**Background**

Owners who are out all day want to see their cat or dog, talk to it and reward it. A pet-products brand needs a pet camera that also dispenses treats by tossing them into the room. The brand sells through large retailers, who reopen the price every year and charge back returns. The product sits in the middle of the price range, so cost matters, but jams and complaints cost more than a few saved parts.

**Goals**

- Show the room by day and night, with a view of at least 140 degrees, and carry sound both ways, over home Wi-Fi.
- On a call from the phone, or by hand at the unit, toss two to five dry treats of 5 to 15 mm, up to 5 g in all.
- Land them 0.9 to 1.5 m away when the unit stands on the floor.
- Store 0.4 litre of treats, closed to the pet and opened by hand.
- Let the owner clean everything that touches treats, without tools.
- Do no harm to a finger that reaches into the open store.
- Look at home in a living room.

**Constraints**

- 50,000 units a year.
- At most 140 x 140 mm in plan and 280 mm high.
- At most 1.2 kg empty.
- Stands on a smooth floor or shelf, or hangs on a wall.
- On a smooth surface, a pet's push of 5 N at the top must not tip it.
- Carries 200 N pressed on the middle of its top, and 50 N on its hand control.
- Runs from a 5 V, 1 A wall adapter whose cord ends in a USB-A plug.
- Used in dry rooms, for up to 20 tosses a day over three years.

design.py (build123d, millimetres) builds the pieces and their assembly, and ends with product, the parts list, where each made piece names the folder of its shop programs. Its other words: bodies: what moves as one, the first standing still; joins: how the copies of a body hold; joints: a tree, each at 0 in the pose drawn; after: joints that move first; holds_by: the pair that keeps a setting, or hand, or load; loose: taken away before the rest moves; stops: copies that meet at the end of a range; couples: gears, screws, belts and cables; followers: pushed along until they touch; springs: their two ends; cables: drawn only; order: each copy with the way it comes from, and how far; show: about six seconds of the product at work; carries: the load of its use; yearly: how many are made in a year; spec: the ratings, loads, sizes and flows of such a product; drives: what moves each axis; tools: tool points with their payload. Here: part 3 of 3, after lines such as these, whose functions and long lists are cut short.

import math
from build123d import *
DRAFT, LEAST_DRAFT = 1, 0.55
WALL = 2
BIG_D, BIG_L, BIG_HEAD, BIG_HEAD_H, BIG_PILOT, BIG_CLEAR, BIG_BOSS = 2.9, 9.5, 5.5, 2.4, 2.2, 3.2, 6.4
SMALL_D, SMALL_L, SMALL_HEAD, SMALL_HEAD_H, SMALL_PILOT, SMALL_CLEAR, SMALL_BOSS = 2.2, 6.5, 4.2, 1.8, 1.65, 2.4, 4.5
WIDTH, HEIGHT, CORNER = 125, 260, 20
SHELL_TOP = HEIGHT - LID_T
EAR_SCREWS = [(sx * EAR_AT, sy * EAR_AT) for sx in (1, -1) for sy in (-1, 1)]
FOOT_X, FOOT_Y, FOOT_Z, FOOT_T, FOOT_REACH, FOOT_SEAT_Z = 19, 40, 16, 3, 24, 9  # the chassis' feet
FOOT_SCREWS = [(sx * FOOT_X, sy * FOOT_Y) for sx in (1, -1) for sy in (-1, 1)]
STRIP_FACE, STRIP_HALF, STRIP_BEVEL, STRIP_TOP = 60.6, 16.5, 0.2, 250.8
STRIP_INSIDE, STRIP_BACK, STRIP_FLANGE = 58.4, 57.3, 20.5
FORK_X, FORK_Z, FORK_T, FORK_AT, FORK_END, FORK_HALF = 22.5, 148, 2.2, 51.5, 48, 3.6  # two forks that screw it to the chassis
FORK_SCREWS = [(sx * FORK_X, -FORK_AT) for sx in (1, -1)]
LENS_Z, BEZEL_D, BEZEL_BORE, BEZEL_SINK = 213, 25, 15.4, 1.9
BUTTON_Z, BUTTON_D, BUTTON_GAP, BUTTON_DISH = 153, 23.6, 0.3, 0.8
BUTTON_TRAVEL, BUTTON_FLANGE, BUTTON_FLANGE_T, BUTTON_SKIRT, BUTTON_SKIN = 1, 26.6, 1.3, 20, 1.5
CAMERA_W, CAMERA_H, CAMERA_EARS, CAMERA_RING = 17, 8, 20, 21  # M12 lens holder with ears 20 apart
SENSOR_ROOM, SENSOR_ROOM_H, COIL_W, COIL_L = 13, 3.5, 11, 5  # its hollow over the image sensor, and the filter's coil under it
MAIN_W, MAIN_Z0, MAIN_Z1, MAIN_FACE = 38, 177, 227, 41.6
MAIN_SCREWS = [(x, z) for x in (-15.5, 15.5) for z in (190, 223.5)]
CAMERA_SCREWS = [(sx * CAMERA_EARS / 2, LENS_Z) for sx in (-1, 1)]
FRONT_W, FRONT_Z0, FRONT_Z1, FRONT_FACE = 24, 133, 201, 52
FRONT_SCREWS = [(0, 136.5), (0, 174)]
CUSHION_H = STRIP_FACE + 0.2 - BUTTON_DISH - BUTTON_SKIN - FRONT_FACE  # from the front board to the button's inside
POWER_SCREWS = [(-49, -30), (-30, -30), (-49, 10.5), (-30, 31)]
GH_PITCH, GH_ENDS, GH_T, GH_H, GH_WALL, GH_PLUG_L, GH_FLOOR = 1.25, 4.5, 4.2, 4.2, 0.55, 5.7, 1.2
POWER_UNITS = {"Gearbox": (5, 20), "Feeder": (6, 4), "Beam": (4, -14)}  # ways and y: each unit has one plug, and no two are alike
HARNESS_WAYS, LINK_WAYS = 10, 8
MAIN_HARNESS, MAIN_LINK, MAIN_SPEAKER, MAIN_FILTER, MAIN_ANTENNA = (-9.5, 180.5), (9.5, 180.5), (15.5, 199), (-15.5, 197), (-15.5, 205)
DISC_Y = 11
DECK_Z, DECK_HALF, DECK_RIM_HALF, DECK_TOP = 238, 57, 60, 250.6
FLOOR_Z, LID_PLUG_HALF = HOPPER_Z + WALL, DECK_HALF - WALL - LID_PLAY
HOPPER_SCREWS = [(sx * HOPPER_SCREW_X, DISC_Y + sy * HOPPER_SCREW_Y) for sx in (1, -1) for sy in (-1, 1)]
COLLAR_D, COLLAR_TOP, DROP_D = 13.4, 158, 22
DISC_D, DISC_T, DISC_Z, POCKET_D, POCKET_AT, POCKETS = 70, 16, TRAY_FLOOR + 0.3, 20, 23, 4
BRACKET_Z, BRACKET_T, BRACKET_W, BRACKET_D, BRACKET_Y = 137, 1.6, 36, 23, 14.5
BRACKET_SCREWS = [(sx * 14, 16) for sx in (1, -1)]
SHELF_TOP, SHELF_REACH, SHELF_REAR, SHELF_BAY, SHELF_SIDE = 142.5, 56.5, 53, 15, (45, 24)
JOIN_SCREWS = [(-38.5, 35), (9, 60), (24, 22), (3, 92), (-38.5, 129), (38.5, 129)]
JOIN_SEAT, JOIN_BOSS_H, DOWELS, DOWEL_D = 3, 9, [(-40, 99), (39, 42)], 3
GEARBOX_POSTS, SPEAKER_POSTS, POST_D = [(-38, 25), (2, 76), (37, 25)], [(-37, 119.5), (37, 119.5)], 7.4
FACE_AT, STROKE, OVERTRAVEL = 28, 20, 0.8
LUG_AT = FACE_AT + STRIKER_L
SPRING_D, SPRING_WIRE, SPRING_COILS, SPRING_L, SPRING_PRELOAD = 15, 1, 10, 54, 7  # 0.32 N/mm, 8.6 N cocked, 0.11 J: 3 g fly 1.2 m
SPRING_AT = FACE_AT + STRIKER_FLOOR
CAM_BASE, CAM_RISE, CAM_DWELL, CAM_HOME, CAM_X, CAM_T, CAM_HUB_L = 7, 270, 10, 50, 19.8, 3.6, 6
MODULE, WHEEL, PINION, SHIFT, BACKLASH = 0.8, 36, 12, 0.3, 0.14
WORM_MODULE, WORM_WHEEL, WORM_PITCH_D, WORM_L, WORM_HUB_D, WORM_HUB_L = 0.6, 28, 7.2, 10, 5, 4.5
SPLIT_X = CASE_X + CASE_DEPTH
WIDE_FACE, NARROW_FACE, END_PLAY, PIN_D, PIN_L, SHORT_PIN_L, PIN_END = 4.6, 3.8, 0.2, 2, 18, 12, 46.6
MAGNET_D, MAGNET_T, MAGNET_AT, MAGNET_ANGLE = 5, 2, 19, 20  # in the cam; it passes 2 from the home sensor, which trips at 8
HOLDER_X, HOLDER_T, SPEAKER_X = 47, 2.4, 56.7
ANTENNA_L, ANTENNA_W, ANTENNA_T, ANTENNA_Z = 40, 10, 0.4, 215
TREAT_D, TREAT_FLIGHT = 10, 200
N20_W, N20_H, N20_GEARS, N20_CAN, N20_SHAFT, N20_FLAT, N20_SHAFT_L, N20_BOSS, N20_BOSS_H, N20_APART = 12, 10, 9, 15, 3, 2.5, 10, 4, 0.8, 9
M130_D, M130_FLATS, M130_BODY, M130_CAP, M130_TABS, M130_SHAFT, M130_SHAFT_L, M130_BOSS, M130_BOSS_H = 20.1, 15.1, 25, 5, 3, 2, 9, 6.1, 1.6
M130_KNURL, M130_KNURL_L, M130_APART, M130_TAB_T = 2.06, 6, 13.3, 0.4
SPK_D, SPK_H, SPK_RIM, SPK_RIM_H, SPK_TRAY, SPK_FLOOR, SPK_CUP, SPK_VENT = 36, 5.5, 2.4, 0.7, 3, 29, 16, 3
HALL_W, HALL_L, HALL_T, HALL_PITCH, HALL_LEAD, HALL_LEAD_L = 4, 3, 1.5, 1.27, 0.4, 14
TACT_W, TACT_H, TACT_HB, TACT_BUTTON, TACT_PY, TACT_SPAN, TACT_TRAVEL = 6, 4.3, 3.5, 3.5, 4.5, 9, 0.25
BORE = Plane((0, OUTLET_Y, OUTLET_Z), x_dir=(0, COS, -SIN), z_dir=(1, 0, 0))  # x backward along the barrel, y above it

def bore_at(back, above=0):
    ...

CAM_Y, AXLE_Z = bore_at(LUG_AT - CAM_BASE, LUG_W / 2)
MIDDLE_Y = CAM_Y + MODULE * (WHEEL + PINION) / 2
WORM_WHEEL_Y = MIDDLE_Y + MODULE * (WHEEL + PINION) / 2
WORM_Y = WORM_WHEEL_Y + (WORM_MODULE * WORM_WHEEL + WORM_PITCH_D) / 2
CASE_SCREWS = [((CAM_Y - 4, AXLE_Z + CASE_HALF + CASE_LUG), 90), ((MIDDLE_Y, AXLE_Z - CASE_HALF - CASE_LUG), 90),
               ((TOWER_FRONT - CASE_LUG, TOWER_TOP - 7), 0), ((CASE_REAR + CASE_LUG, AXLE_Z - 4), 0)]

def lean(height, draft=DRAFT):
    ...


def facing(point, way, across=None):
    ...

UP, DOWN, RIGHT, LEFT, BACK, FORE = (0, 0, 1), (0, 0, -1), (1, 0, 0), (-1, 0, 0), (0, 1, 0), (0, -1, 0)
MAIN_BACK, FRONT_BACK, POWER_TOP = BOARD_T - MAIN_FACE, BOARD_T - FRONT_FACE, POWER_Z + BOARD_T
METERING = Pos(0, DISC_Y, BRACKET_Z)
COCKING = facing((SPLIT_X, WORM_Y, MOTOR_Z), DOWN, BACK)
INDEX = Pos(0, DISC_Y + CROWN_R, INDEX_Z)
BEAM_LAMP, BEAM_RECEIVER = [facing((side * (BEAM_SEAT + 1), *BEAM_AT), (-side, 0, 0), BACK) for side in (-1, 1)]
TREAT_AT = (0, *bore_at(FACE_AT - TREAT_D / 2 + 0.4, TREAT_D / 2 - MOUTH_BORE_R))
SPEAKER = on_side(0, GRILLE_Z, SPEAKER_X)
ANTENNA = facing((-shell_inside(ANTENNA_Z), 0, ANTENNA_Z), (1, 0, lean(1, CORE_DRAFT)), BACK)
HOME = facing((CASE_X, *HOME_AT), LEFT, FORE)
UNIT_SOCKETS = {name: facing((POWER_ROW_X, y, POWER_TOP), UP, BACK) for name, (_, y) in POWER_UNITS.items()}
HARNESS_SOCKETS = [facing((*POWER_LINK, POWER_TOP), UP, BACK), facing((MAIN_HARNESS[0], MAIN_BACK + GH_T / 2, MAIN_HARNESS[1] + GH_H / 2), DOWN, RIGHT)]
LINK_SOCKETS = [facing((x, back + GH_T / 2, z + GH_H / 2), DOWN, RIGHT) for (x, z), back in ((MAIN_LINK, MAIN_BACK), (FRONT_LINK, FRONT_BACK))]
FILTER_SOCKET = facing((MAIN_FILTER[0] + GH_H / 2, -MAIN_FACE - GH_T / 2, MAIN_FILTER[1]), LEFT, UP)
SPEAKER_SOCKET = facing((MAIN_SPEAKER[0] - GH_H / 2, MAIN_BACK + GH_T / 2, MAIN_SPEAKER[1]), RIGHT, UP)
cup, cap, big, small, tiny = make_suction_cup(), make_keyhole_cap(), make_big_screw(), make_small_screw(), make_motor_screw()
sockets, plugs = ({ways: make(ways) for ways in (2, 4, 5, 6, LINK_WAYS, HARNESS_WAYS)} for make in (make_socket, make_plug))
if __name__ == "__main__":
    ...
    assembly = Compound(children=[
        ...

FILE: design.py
        *[place * sockets[LINK_WAYS] for place in LINK_SOCKETS],  # Link socket
        SPEAKER_SOCKET * sockets[2],  # Speaker socket-1
        FILTER_SOCKET * sockets[2],  # Filter socket-1
        UNIT_SOCKETS["Gearbox"] * plugs[5],  # Gearbox plug-1
        UNIT_SOCKETS["Feeder"] * plugs[6],  # Feeder plug-1
        UNIT_SOCKETS["Beam"] * plugs[4],  # Beam plug-1
        *[place * plugs[HARNESS_WAYS] for place in HARNESS_SOCKETS],  # Harness plug
        *[place * plugs[LINK_WAYS] for place in LINK_SOCKETS],  # Link plug
        *[place * plugs[2] for place in (SPEAKER_SOCKET, FILTER_SOCKET)],  # Pair plug
        *[facing((-JOIN_SEAT, y, z), LEFT) * big for y, z in JOIN_SCREWS],  # Frame screw
        *[facing((SPLIT_X, y, z), RIGHT) * big for y, z in GEARBOX_POSTS],  # Frame screw
        *[facing((HOLDER_X + HOLDER_T, y, z), RIGHT) * big for y, z in SPEAKER_POSTS],  # Frame screw
        *[facing((x, y, SHELF_TOP), UP) * big for x, y in EAR_SCREWS],  # Frame screw
        *[facing((x, y, FLOOR_Z), UP) * big for x, y in HOPPER_SCREWS],  # Frame screw
        *[facing((x, y, FOOT_SEAT_Z - WALL), DOWN) * big for x, y in FOOT_SCREWS],  # Frame screw
        *[facing((SPLIT_X + WALL, y, z), RIGHT) * small for (y, z), _ in CASE_SCREWS],  # Small screw
        facing((CAM_X, CAM_Y, AXLE_Z), LEFT) * small,  # Small screw
        *[facing((x, y, BRACKET_Z), DOWN) * small for x, y in BRACKET_SCREWS],  # Small screw
        *[facing((x, FRONT_BACK, z), BACK) * small for x, z in FRONT_SCREWS],  # Small screw
        *[facing((x, MAIN_BACK, z), BACK) * small for x, z in CAMERA_SCREWS + MAIN_SCREWS],  # Small screw
        *[facing((x, y, POWER_TOP), UP) * small for x, y in POWER_SCREWS],  # Small screw
        *[facing((x, y, FORK_Z + FORK_T - lean(STRIP_BACK - FORK_AT, LEAST_DRAFT)), UP) * small for x, y in FORK_SCREWS],  # Small screw
        *[METERING * Pos(side * N20_APART / 2, 0, BRACKET_T) * tiny for side in (-1, 1)],  # Motor screw
    ])


def made(folder, material, finish, **more):
    return {"folder": folder, "material": material, "finish": finish, **more}


def bought(name, material, finish, grams, **more):
    return {"bought": name, "material": material, "finish": finish, "grams": grams, **more}


def gh_socket(ways, entry):
    return bought(f"JST GH socket, {ways} ways, {entry} entry, 1 A", "pa6", ACETAL, round(0.1 + 0.03 * ways, 2))


def gh_plug(ways):
    return bought(f"JST GH plug, {ways} ways, 1 A", "pbt", WHITE, round(0.04 * ways, 2))


def copies(name, first, last=None):
    return [f"{name}-{k}" for k in range(first, (last or first) + 1)]


def put(names, way, travel, **more):
    return {"put": [names] if isinstance(names, str) else names, "from": list(way), "travel": travel, **more}


def spot(place, x=0, y=0, z=0):
    return (place * Pos(x, y, z)).position


def cable(d, colour, start, points, end):
    """A cable through points, which leaves along one direction and arrives along another."""
    points = [Vector(p) for p in points]
    ways = [Vector(start), *[(b - a).normalized() + (c - b).normalized() for a, b, c in zip(points, points[1:], points[2:])], Vector(end)]
    return {"d": d, "finish": f"{colour} plastic", "through": [["frame", list(p), list(w.normalized())] for p, w in zip(points, ways)]}


def leads(socket, first, route, terminals, end, colours=("black", "red", "yellow")):
    """Single wires side by side, from the contacts of a plug to the terminals of a part; first: their first contact, in pitches from the plug's middle.
    Over the power board they make one loop, which lets the plinth lie beside the tower while they are plugged in."""
    across, out = spot(socket, 1) - spot(socket), spot(socket, z=1) - spot(socket)
    middle = (len(terminals) - 1) / 2
    start = spot(socket, (first + middle) * GH_PITCH, 0, PLUG_END)
    loop = [start + Vector(step) for step in SLACK_LOOP] if out.Z > 0.5 else []
    return [cable(0.9, colour, out, [Vector(p) + across * GH_PITCH * (k - middle) for p in (start, *loop, *route)] + [terminal], end)
            for k, (colour, terminal) in enumerate(zip(colours, terminals))]


def harness(ways, first, way, route, second, aside):
    """From plug to plug: the supply's two wires, and beside them the signals in a sleeve. way: the first plug's end with way 1."""
    def run(d, colour, along, shift):
        ends = [spot(first, way * along, 0, PLUG_END), spot(second, along, 0, PLUG_END)]
        return cable(d, colour, spot(first, z=1) - spot(first), [ends[0], *[Vector(p) + Vector(aside) * shift for p in route], ends[1]], spot(second) - spot(second, z=1))

    return [run(0.9, "red", (ways - 1) / 2 * GH_PITCH, 2.7), run(0.9, "black", (ways - 3) / 2 * GH_PITCH, 1.8), run(2.4, "grey", -GH_PITCH, 0)]


PLUG_END = GH_FLOOR + GH_PLUG_L
SLACK_LOOP = [(0, 0, 17), (-9, 1, 26), (-18, 2, 17), (-9, 3, 8), (1, 4, 18)]
BACKWARD, FORWARD = tuple(BORE.x_dir), tuple(-BORE.x_dir)
WHITE, GREY, BLACK, ACETAL = "#f4f4f4 plastic", "#8c8c8c plastic", "#151515 plastic", "#ece9df plastic"
N20 = "micro metal gear motor N20, 6 V, 15 rpm"
M130 = "small brushed DC motor 130, 6 V, 12500 rpm, knurled shaft"
TACT = "tactile switch 6 x 6 x 4.3, surface mount, 1.6 N"
LOUDSPEAKER = "small loudspeaker 36 x 5.5, 8 ohm, 0.5 W"
CAMERA = "M12 lens of 165 degrees in a holder with infrared-cut filter switcher, coil 3.3 V 30 ohm"
CAPSULE = "electret microphone capsule 6 x 2.7, solder pads, -42 dB"
USB = "USB-A receptacle, right angle, 5 V 1.5 A"

product = {
    "name": "Treat-tossing pet camera",
    "yearly": 50000,
    "pieces": {
        "Shell": made("shell", "ABS", WHITE),
        "Lid": made("lid", "bamboo", "bamboo"),
        "Lid seal": made("lid_seal", "silicone", "white rubber"),
        "Plinth": made("plinth", "ABS", WHITE),
        "Suction cup": made("suction_cup", "silicone", "black rubber"),
        "Keyhole cap": made("keyhole_cap", "ABS", BLACK),
        "Strip": made("strip", "PC", "#78787a plastic"),
        "Bezel": made("bezel", "ABS", BLACK),
        "Button": made("button", "ABS", "#4c4c4e plastic"),
        "Button cushion": made("button_cushion", "silicone", "grey rubber"),
        "Light pipe": made("light_pipe", "PC", "#1c2420 plastic"),
        "Light shield": made("light_shield", "foam", "black rubber"),
        "Microphone boot": made("microphone_boot", "silicone", "black rubber"),
        "Hopper": made("hopper", "ABS", WHITE),
        "Tray": made("tray", "ABS", WHITE),
        "Baffle": made("baffle", "ABS", WHITE),
        "Stirrer": made("stirrer", "silicone", "grey rubber"),
        "Wiper": made("wiper", "silicone", "grey rubber"),
        "Metering disc": made("metering_disc", "acetal (POM)", ACETAL),
        "Coupler": made("coupler", "PA6-GF30", BLACK),
        "Motor bracket": made("motor_bracket", "ABS", GREY),
        "Chassis left": made("chassis_left", "ABS", GREY),
        "Chassis right": made("chassis_right", "ABS", GREY),
        "Barrel mouth": made("barrel_mouth", "ABS", GREY),
        "Striker": made("striker", "acetal (POM)", "#505050 plastic"),
        "Spring": made("spring", "stainless steel 304", "stainless steel"),
        "Bumper": made("bumper", "rubber EPDM", "black rubber"),
        "Gear case": made("gear_case", "ABS", BLACK),
        "Gear cover": made("gear_cover", "ABS", BLACK),
        "Cam": made("cam", "PA6", ACETAL),
        "Output gear": made("output_gear", "acetal (POM)", ACETAL),
        "Middle gear": made("middle_gear", "PA6", ACETAL),
        "Worm wheel": made("worm_wheel", "acetal (POM)", ACETAL),
        "Worm": made("worm", "brass C360", "brass"),
        "Speaker holder": made("speaker_holder", "ABS", BLACK),
        "Speaker gasket": made("speaker_gasket", "foam", "black rubber"),
        "Main board": made("main_board", "FR4", "green"),
        "Front board": made("front_board", "FR4", "black"),
        "Power board": made("power_board", "FR4", "green"),
        "Metering motor": bought(N20, "steel", "zinc steel", 8.5, threads=[
            {"male": False, "d": 1.6, "pitch": 0.35, "from": [side * N20_APART / 2, 0, 0], "to": [side * N20_APART / 2, 0, -1.5]} for side in (-1, 1)]),
        "Metering shaft": bought(N20, "steel", "steel", 1.5),
        "Cocking motor": bought(M130, "steel", "zinc steel", 16.6),
        "Cocking shaft": bought(M130, "steel", "steel", 0.3),
        "Motor capacitor": bought("ceramic disc capacitor 100 nF 50 V", "ceramic", "#c98a3c plastic", 0.15),
        "Home sensor": bought("Hall switch, TO-92S, 3.3 V 3 mA, omnipolar 3.5 mT, open drain", "epoxy", BLACK, 0.1),
        "Home magnet": {"bought": f"MAGNET {MAGNET_D}x{MAGNET_T}"},
        "Tact switch": bought(TACT, "pa6", BLACK, 0.25),
        "Tact plunger": bought(TACT, "pom", GREY, 0.03),
        "Speaker": bought(LOUDSPEAKER, "zinc steel", "zinc steel", 8.7),
        "Speaker cone": bought(LOUDSPEAKER, "polyester film", "black", 0.3),
        "Camera": bought(CAMERA, "pbt", BLACK, 9),
        "Lens": bought(CAMERA, "glass", "#2b3a66 plastic", 0.6),
        "USB socket": bought(USB, "steel", "nickel", 1.3),
        "USB tongue": bought(USB, "pbt", BLACK, 0.7),
        "Microphone": bought(CAPSULE, "aluminium", "aluminium", 0.15),
        "Microphone cloth": bought(CAPSULE, "felt", "black", 0.002),
        "Microphone back": bought(CAPSULE, "FR4", "green", 0.02),
        "Microphone terminals": bought(CAPSULE, "tin", "tin", 0.008),
        "Index sensor": bought("slotted optical switch, 3 mm slot, 20 mA", "pbt", BLACK, 0.2),
        "Beam lamp": bought("infrared LED 3 mm, 940 nm, 20 mA", "epoxy", "clear", 0.15),
        "Beam receiver": bought("phototransistor 3 mm, 940 nm", "epoxy", BLACK, 0.15),
        "Antenna": bought("self-adhesive film antenna 2.4 GHz, 40 x 10, with U.FL lead", "polyimide", BLACK, 0.8),
        **{f"{name} socket": gh_socket(ways, "top") for name, (ways, _) in POWER_UNITS.items()},
        "Harness socket": gh_socket(HARNESS_WAYS, "top"),
        "Main socket": gh_socket(HARNESS_WAYS, "side"),
        "Link socket": gh_socket(LINK_WAYS, "side"),
        "Speaker socket": gh_socket(2, "side"),
        "Filter socket": gh_socket(2, "side"),
        **{f"{name} plug": gh_plug(ways) for name, (ways, _) in POWER_UNITS.items()},
        "Harness plug": gh_plug(HARNESS_WAYS),
        "Link plug": gh_plug(LINK_WAYS),
        "Pair plug": gh_plug(2),
        "Treat": bought(f"dry treat, {TREAT_D} across", "biscuit", "#8a5524 paint", 0.5, prop=True),
        "Gear pin": {"bought": f"ISO2338 {PIN_D}x{PIN_L}"},
        "Output pin": {"bought": f"ISO2338 {PIN_D}x{SHORT_PIN_L}"},
        "Frame screw": {"bought": f"TAPPING {BIG_D}x{BIG_L}"},
        "Small screw": {"bought": f"TAPPING {SMALL_D}x{SMALL_L}"},
        "Motor screw": {"bought": "ISO7045 M1.6x3"},  # with a thread-locking patch
    },
    "bodies": {
        "frame": ["Shell-1"],
        "lid": ["Lid-1", "Lid seal-1"],
        "tray": ["Tray-1", "Baffle-1", "Wiper-1"],
        "coupler": ["Coupler-1", "Metering shaft-1"],
        "disc": ["Metering disc-1", "Stirrer-1"],
        "cam": ["Cam-1", "Home magnet-1", "Output gear-1", "Small screw-5"],
        "middle gear": ["Middle gear-1"],
        "worm wheel": ["Worm wheel-1"],
        "worm": ["Worm-1", "Cocking shaft-1"],
        "striker": ["Striker-1"],
        "button": ["Button-1", "Button cushion-1"],  # only the cushion's pad moves, its foot stays on the board
        "plunger": ["Tact plunger-1"],
        "treat": ["Treat-1"],
    },
    "joins": [
        *[[name, "Plinth-1", "snap"] for name in copies("Suction cup", 1, 4)],
        *[[name, "Shell-1", "snap"] for name in copies("Keyhole cap", 1, 2)],
        ["Antenna-1", "Shell-1", "glue"],
        ["Light pipe-1", "Strip-1", "glue"],
        ["Lens-1", "Camera-1", "glue"],
        ["Lid seal-1", "Lid-1", "snap"],
        ["Baffle-1", "Tray-1", "snap"],
        ["Wiper-1", "Baffle-1", "snap"],
        ["Stirrer-1", "Metering disc-1", "press"],
        ["Home magnet-1", "Cam-1", "glue"],
        ["Home sensor-1", "Gear case-1", "glue"],
        ["Index sensor-1", "Motor bracket-1", "glue"],
        ["Speaker-1", "Speaker holder-1", "glue"],
        ["Speaker gasket-1", "Speaker-1", "glue"],  # self-adhesive
        ["Beam lamp-1", "Chassis left-1", "glue"],
        ["Beam receiver-1", "Chassis right-1", "glue"],
        ["Worm-1", "Cocking shaft-1", "press"],
        ["Motor capacitor-1", "Cocking motor-1", "solder"],
        *[[f"{name} socket-1", "Power board-1", "solder"] for name in ("USB", "Harness", *POWER_UNITS)],
        *[[f"{name} socket-1", "Main board-1", "solder"] for name in ("Main", "Link", "Speaker", "Filter")],
        *[[name, "Front board-1", "solder"] for name in ("Link socket-2", "Microphone terminals-1", "Tact switch-1")],
        # each plug is held by its latch, which isn't drawn
        *[[f"{name} plug-1", f"{name} socket-1", "press"] for name in ("Harness", "Link", *POWER_UNITS)],
        ["Harness plug-2", "Main socket-1", "press"],
        ["Link plug-2", "Link socket-2", "press"],
        ["Pair plug-1", "Speaker socket-1", "press"],
        ["Pair plug-2", "Filter socket-1", "press"],
    ],

    "joints": [
        {"name": "lid", "type": "slide", "on": "frame", "moves": "lid", "at": [0, 0, SHELL_TOP], "axis": UP, "range": [0, 100], "loose": True,
         "holds_by": ["Lid seal-1", "Hopper-1"]},
        {"name": "tray", "type": "slide", "on": "frame", "moves": "tray", "at": [0, DISC_Y, DECK_Z], "axis": UP, "range": [0, 100], "loose": True, "after": {"lid": 100}},
        {"name": "disc", "type": "hinge", "on": "frame", "moves": "coupler", "at": [0, DISC_Y, COLLAR_TOP], "axis": UP},
        # the disc lies on the hopper's collar, on the coupler's flats, until the tray takes it along
        {"name": "disc lift", "type": "slide", "on": "coupler", "moves": "disc", "at": [0, DISC_Y, COLLAR_TOP], "axis": UP, "range": [0, 100], "loose": True, "after": {"lid": 100}},
        # the cam turns one way only, once a toss
        {"name": "cam", "type": "hinge", "on": "frame", "moves": "cam", "at": [SPLIT_X, CAM_Y, AXLE_Z], "axis": RIGHT},
        {"name": "middle gear", "type": "hinge", "on": "frame", "moves": "middle gear", "at": [SPLIT_X, MIDDLE_Y, AXLE_Z], "axis": RIGHT},
        {"name": "worm wheel", "type": "hinge", "on": "frame", "moves": "worm wheel", "at": [SPLIT_X, WORM_WHEEL_Y, AXLE_Z], "axis": RIGHT},
        {"name": "worm", "type": "hinge", "on": "frame", "moves": "worm", "at": [SPLIT_X, WORM_Y, AXLE_Z], "axis": DOWN},
        {"name": "striker", "type": "slide", "on": "frame", "moves": "striker", "at": [0, *bore_at(LUG_AT)], "axis": BACKWARD, "range": [0, STROKE + OVERTRAVEL]},
        {"name": "button", "type": "slide", "on": "frame", "moves": "button", "at": [0, -STRIP_FACE, BUTTON_Z], "axis": BACK, "range": [0, BUTTON_TRAVEL]},
        {"name": "plunger", "type": "slide", "on": "frame", "moves": "plunger", "at": [0, -FRONT_FACE - TACT_H, BUTTON_Z], "axis": BACK, "range": [0, TACT_TRAVEL]},
        {"name": "treat", "type": "slide", "on": "frame", "moves": "treat", "at": TREAT_AT, "axis": FORWARD, "range": [0, TREAT_FLIGHT], "loose": True},
    ],
    "stops": [
        {"joint": "striker", "at": 0, "between": ["Striker-1", "Bumper-1"]},
        {"joint": "striker", "at": STROKE + OVERTRAVEL, "between": ["Striker-1", "Chassis left-1"]},
        {"joint": "button", "at": 0, "between": ["Button-1", "Strip-1"]},
        {"joint": "button", "at": BUTTON_TRAVEL, "between": ["Button-1", "Front board-1"]},
    ],
    "couples": [
        {"follows": "middle gear", "drive": "cam", "ratio": -WHEEL / PINION, "between": ["Middle gear-1", "Output gear-1"]},
        {"follows": "worm wheel", "drive": "middle gear", "ratio": -WHEEL / PINION, "between": ["Worm wheel-1", "Middle gear-1"]},
        {"follows": "worm", "drive": "worm wheel", "ratio": WORM_WHEEL, "between": ["Worm-1", "Worm wheel-1"]},
    ],
    "followers": [
        {"joint": "striker", "between": ["Striker-1", "Cam-1"], "toward": -1},
        {"joint": "disc lift", "between": ["Metering disc-1", "Tray-1"], "toward": -1},
        {"joint": "plunger", "between": ["Tact plunger-1", "Button cushion-1"], "toward": -1},
    ],
    "springs": [
        {"copy": "Spring-1", "from": ["striker", [0, *bore_at(SPRING_AT)]], "to": ["frame", [0, *bore_at(SPRING_AT + SPRING_L)]]},
        {"copy": "Button cushion-1", "from": ["frame", [0, -FRONT_FACE, BUTTON_Z]], "to": ["button", [0, -FRONT_FACE - CUSHION_H, BUTTON_Z]]},
    ],
    # Disc: its driver chops the current at 0.18 A, which is 0.10 N m by the gearmotor's data sheet (0.25 N m at 0.4 A), and 0.22 even with
    #   gears of 45%, under the 0.25 that strips them; the coupler's flat then bears 31 and 68 MPa, of 130. It turns at 10 rpm.
    # Cam: its driver chops at 0.51 A, half of the 130 motor's stall current: 1.6 mN m, which is 0.16 N m at the cam (252 to 1, 39% through
    #   worm and spurs). It is rated at 0.11 for two seconds a toss; the greased cam asks 0.08 N m at most, a dry one 0.12.
    # A toss: the cam runs for four fifths of its last turn's time and the worm holds it, the disc drops a pocket, and another while the beam
    #   has seen fewer than two treats (three at most), and the cam runs on until its magnet comes to the home sensor.
    "drives": [
        {"joint": "disc", "by": ["Metering motor-1", "Metering shaft-1"], "rated": 0.08, "peak": 0.1, "speed": 60},
        {"joint": "cam", "by": ["Cocking motor-1", "Cocking shaft-1"], "rated": 0.11, "peak": 0.16, "speed": 170},
    ],
    "carries": [{"on": ["Tray-1"], "newtons": 2.5}],
    "tools": [{"on": "Striker-1", "at": [0, *bore_at(FACE_AT)], "payload_kg": 0.005}],
    # Rails: 5 V 1 A from the wall adapter, through the USB socket and a 1.1 A resettable fuse on the power board, to the motor driver,
    #   and by the harness to the main and front boards. The main board takes 0.24 A (1.2 W): three step-down converters give 3.3 V 0.13 A
    #   (radio, flash, pins, and 2.8 V for the image sensor), 1.8 V 0.1 A (memory, sensor) and 0.8 V 0.56 A (the video chip's core).
    #   Power board: 3.3 V 30 mA for the sensors. Front board: 3.3 V 10 mA, and 5 V 0.1 A for the infrared lamps. In all 0.38 A at night.
    # Cocking motor (0.35 A at work, 0.51 at most) and metering motor (0.18 A at most): the two bridges of a DRV8410, which limit the current.
    #   They run in turn, and never while the speaker plays: 0.89 A at the worst, and the converters run on down to 3.6 V.
    # Gearbox plug, 5 ways: cocking motor and home sensor. Feeder plug, 6 ways: metering motor and index sensor. Beam plug, 4 ways: its lamp
    #   and receiver. From the power board the harness takes the three signals to the video chip, and brings the driver's four inputs.
    # Button, status lamps, microphone and infrared lamps: on the front board, by the link cable.
    # Day or night is judged from the image sensor's exposure and colour; a DRV8837 drives the filter's coil both ways, by a pair of leads.
    # Speaker: a PAM8302, which the video chip holds to 0.5 W, and a pair of leads.
    # There is no stop button: the video chip cuts a motor that misses its position signal; it backs the disc off and tries three times.
    "cables": [
        *harness(HARNESS_WAYS, HARNESS_SOCKETS[0], -1,
                 [(-54.5, -7, 50), (-54, 12, 68), (-46, 34, 66), (-30, 39, 48), (-14, 38, 43), (-6, 38, 58), (-6, 38, 80), (-6, 38, 104),
                  (-18, 32, 120), (-45, 12, 126), (-54, 0, 142), (-55, -14, 158), (-51, -32, 160), (-36, -38.5, 160), (-20, -38.5, 161)],
                 HARNESS_SOCKETS[1], (-0.9, -0.3, -0.6)),
        *harness(LINK_WAYS, LINK_SOCKETS[0], 1, [(10, -36.5, 157), (4.5, -42.5, 149)], LINK_SOCKETS[1], (1.4, 0, 0)),
        cable(1.1, "black", FORE, [spot(ANTENNA, 2 - ANTENNA_L / 2, 0, ANTENNA_T + 0.7), (-55, -31, 214), (-40, -36.5, 208),
                                   (MAIN_ANTENNA[0] - 1.5, MAIN_BACK + 2.6, MAIN_ANTENNA[1])], RIGHT),
        *leads(SPEAKER_SOCKET, -0.5, [(38, -38.5, 194), (53, -32, 176), (55, -24, 154), (50, -20, 140), (40, -12, 127), (37, -2, 118), (46, 0, 115.8)],
               [spot(SPEAKER, k, -(SPK_FLOOR + SPK_CUP) / 4, -SPK_TRAY - 1.3) for k in (-1, 1)], RIGHT),
        *leads(FILTER_SOCKET, -0.5, [(-25, -45.5, 198), (-21, -48, 201.5)],
               [(-COIL_W / 2, -MAIN_FACE - CAMERA_H + 3, LENS_Z - (CAMERA_W + COIL_L) / 2 + k) for k in (-0.6, 0.6)], RIGHT),
        *leads(UNIT_SOCKETS["Gearbox"], 1, [(-24, 28, 64), (0, 29, 83), (24, 33, 103)], [spot(COCKING, k * M130_APART / 2, 0, -M130_BODY - M130_TABS) for k in (-1, 1)], DOWN),
        *leads(UNIT_SOCKETS["Gearbox"], -2, [(-24, 22, 60), (0, 24, 71), (17, 26, 68)],
               [spot(HOME, -HALL_L / 2 - HALL_LEAD_L, k * HALL_PITCH, HALL_T / 2) for k in (1, 0, -1)], FORE, ("red", "black", "yellow")),
        *leads(UNIT_SOCKETS["Feeder"], 1.5, [(-28, 11, 76), (-10, 11, 100)], [spot(METERING, k * 4, 0, -N20_GEARS - N20_CAN - 3) for k in (-1, 1)], UP),
        *leads(UNIT_SOCKETS["Feeder"], -2.5, [(-33, 6, 78), (-12, 20, 118)], [spot(INDEX, x, y, -6) for y in (-1.9, 1.9) for x in (-1, 1)], UP, ("black", "red", "black", "yellow")),
        *leads(UNIT_SOCKETS["Beam"], -1.5, [(-35, -14, 88)], [spot(BEAM_LAMP, k * 1.27, 0, -4) for k in (-1, 1)], RIGHT),
        *leads(UNIT_SOCKETS["Beam"], 0.5, [(-24, -3, 64), (-18, 13, 79), (0, 19, 84), (22, 9, 97), (33, -6, 103)], [spot(BEAM_RECEIVER, k * 1.27, 0, -4) for k in (-1, 1)], LEFT),
    ],
    "order": [
        {"group": "gearbox", "steps": [
            {"put": ["Gear case-1"]},
            put(copies("Gear pin", 1, 2), RIGHT, 20),
            put("Output gear-1", RIGHT, 30),
            put("Output pin-1", RIGHT, 15),
            put("Worm wheel-1", RIGHT, 20),
            put("Middle gear-1", RIGHT, 20),
            {"group": "motor", "steps": [{"put": ["Cocking motor-1", "Cocking shaft-1"]}, put("Worm-1", DOWN, 12), put("Motor capacitor-1", UP, 10)]},
            put("@motor", RIGHT, 25),
            put("Gear cover-1", RIGHT, 20),
            put(copies("Small screw", 1, 4), RIGHT, 20),
            put("Home sensor-1", LEFT, 12),
            {"group": "cam", "steps": [{"put": ["Cam-1"]}, put("Home magnet-1", RIGHT, 10)]},
            put("@cam", LEFT, 12),
            put("Small screw-5", LEFT, 15)]},
        {"group": "launcher", "steps": [
            {"put": ["Chassis left-1"]},
            {"group": "plunger", "steps": [{"put": ["Striker-1"]}, put("Bumper-1", FORWARD, 35), put("Spring-1", BACKWARD, 35)]},
            put("@plunger", RIGHT, 30),
            put("Barrel mouth-1", RIGHT, 30),
            put("Chassis right-1", RIGHT, 35),
            put(copies("Frame screw", 1, 6), LEFT, 20),
            put("Beam lamp-1", LEFT, 12),
            put("Beam receiver-1", RIGHT, 12),
            put("@gearbox", RIGHT, 45),
            put(copies("Frame screw", 7, 9), RIGHT, 30),
            put("Speaker holder-1", RIGHT, 20),
            put(copies("Frame screw", 10, 11), RIGHT, 20),
            put(["Speaker-1", "Speaker cone-1"], RIGHT, 12),
            put("Speaker gasket-1", RIGHT, 10)]},
        {"group": "face", "steps": [
            {"put": ["Strip-1"]},
            put(["Bezel-1", "Light pipe-1"], BACK, 25),
            put("Button-1", BACK, 25),
            put("Button cushion-1", BACK, 25),
            {"group": "front board", "steps": [
                {"put": ["Front board-1"]}, put(["Tact switch-1", "Tact plunger-1"], FORE, 10), put("Link socket-2", BACK, 10),
                put(["Microphone-1", "Microphone cloth-1", "Microphone back-1", "Microphone terminals-1"], FORE, 10),
                put("Microphone boot-1", FORE, 10), put("Link plug-2", DOWN, 10)]},
            put("@front board", BACK, 25),
            put(copies("Small screw", 8, 9), BACK, 20),
            {"group": "main board", "steps": [
                {"put": ["Main board-1"]}, put(["Main socket-1", "Link socket-1", "Speaker socket-1"], BACK, 10), put("Filter socket-1", FORE, 10),
                put(["Camera-1", "Lens-1"], FORE, 15), put(copies("Small screw", 10, 11), BACK, 15), put("Pair plug-2", LEFT, 10), put("Light shield-1", FORE, 12)]},
            put("@main board", BACK, 30),
            put(copies("Small screw", 12, 15), BACK, 15),
            put("Link plug-1", DOWN, 10)]},
        {"group": "feeder", "steps": [
            {"put": ["Hopper-1"]},
            {"group": "metering drive", "steps": [
                {"put": ["Motor bracket-1"]}, put(["Metering motor-1", "Metering shaft-1"], DOWN, 15), put(copies("Motor screw", 1, 2), UP, 15),
                put("Index sensor-1", UP, 15), put("Coupler-1", UP, 15)]},
            put("@metering drive", DOWN, 35),
            put(copies("Small screw", 6, 7), DOWN, 15)]},
        {"group": "store", "steps": [
            {"put": ["Tray-1"]},
            {"group": "disc", "steps": [{"put": ["Metering disc-1"]}, put("Stirrer-1", UP, 15)]},
            put("@disc", UP, 95),
            {"group": "baffle", "steps": [{"put": ["Baffle-1"]}, put("Wiper-1", BACK, 10)]},
            put("@baffle", UP, 75)]},
        {"group": "lid", "steps": [{"put": ["Lid-1"]}, put("Lid seal-1", DOWN, 8)]},
        {"put": ["Shell-1"]},
        put(copies("Keyhole cap", 1, 2), UP, 120),
        {"put": ["Antenna-1"], "path": [[10, 0, 0], [0, 0, 50]]},
        put("@launcher", UP, 250),
        put(copies("Frame screw", 12, 15), UP, 125),
        put("@face", UP, 130),
        put(copies("Small screw", 20, 21), UP, 115),
        {"put": ["Harness plug-2"], "path": [[0, 0, -8], [0, 30, 0], [0, 0, 90]]},
        {"put": ["Pair plug-1"], "path": [[8, 0, 0], [0, 30, 0], [0, 0, 60]]},
        put("@feeder", UP, 150),
        put(copies("Frame screw", 16, 19), UP, 115),
        {"group": "base", "steps": [
            {"put": ["Plinth-1"]},
            put(copies("Suction cup", 1, 4), DOWN, 12),
            {"group": "power board", "steps": [
                {"put": ["Power board-1"]}, put(["USB socket-1", "USB tongue-1"], UP, 10), put([f"{name} socket-1" for name in ("Harness", *POWER_UNITS)], UP, 10)]},
            put("@power board", UP, 15),
            put(copies("Small screw", 16, 19), UP, 15),
            put([f"{name} plug-1" for name in ("Harness", *POWER_UNITS)], UP, 10)]},  # on their slack, with the base beside the tower
        put("@base", DOWN, 30),
        put(copies("Frame screw", 20, 23), DOWN, 20),
        put("@store", UP, 105),
        put("@lid", UP, 15),
        put("Treat-1", FORWARD, 50),  # the owner pours treats into the tray
    ],
    "show": [
        {"move": {"lid": 45}, "seconds": 0.6},
        {"move": {"lid": 0}, "seconds": 0.6},
        {"move": {"button": BUTTON_TRAVEL}, "seconds": 0.2},
        {"move": {"button": 0}, "seconds": 0.2},
        {"move": {"cam": 0.8 * 360}, "seconds": 1.7, "steady": True},
        {"move": {"disc": 360 / POCKETS}, "seconds": 1.5, "steady": True},
        {"move": {"cam": 360, "treat": TREAT_FLIGHT}, "seconds": 0.7, "steady": True},
        {"light": True, "seconds": 0.5},
    ],
    "spec": {"size": [WIDTH, WIDTH, HEIGHT], "grams": 1105, "volts": 5, "watts": 5,
             "work": [{"drive": "cam", "by": "motor", "out": "striker", "travel": STROKE, "newtons": 8.6, "rated": 110}],
             "loads": [{"on": "Lid-1", "newtons": 200, "way": DOWN, "at": [0, 0, HEIGHT]},
                       {"on": "Button-1", "newtons": 50, "way": BACK, "at": [0, -STRIP_FACE, BUTTON_Z]}]},
}
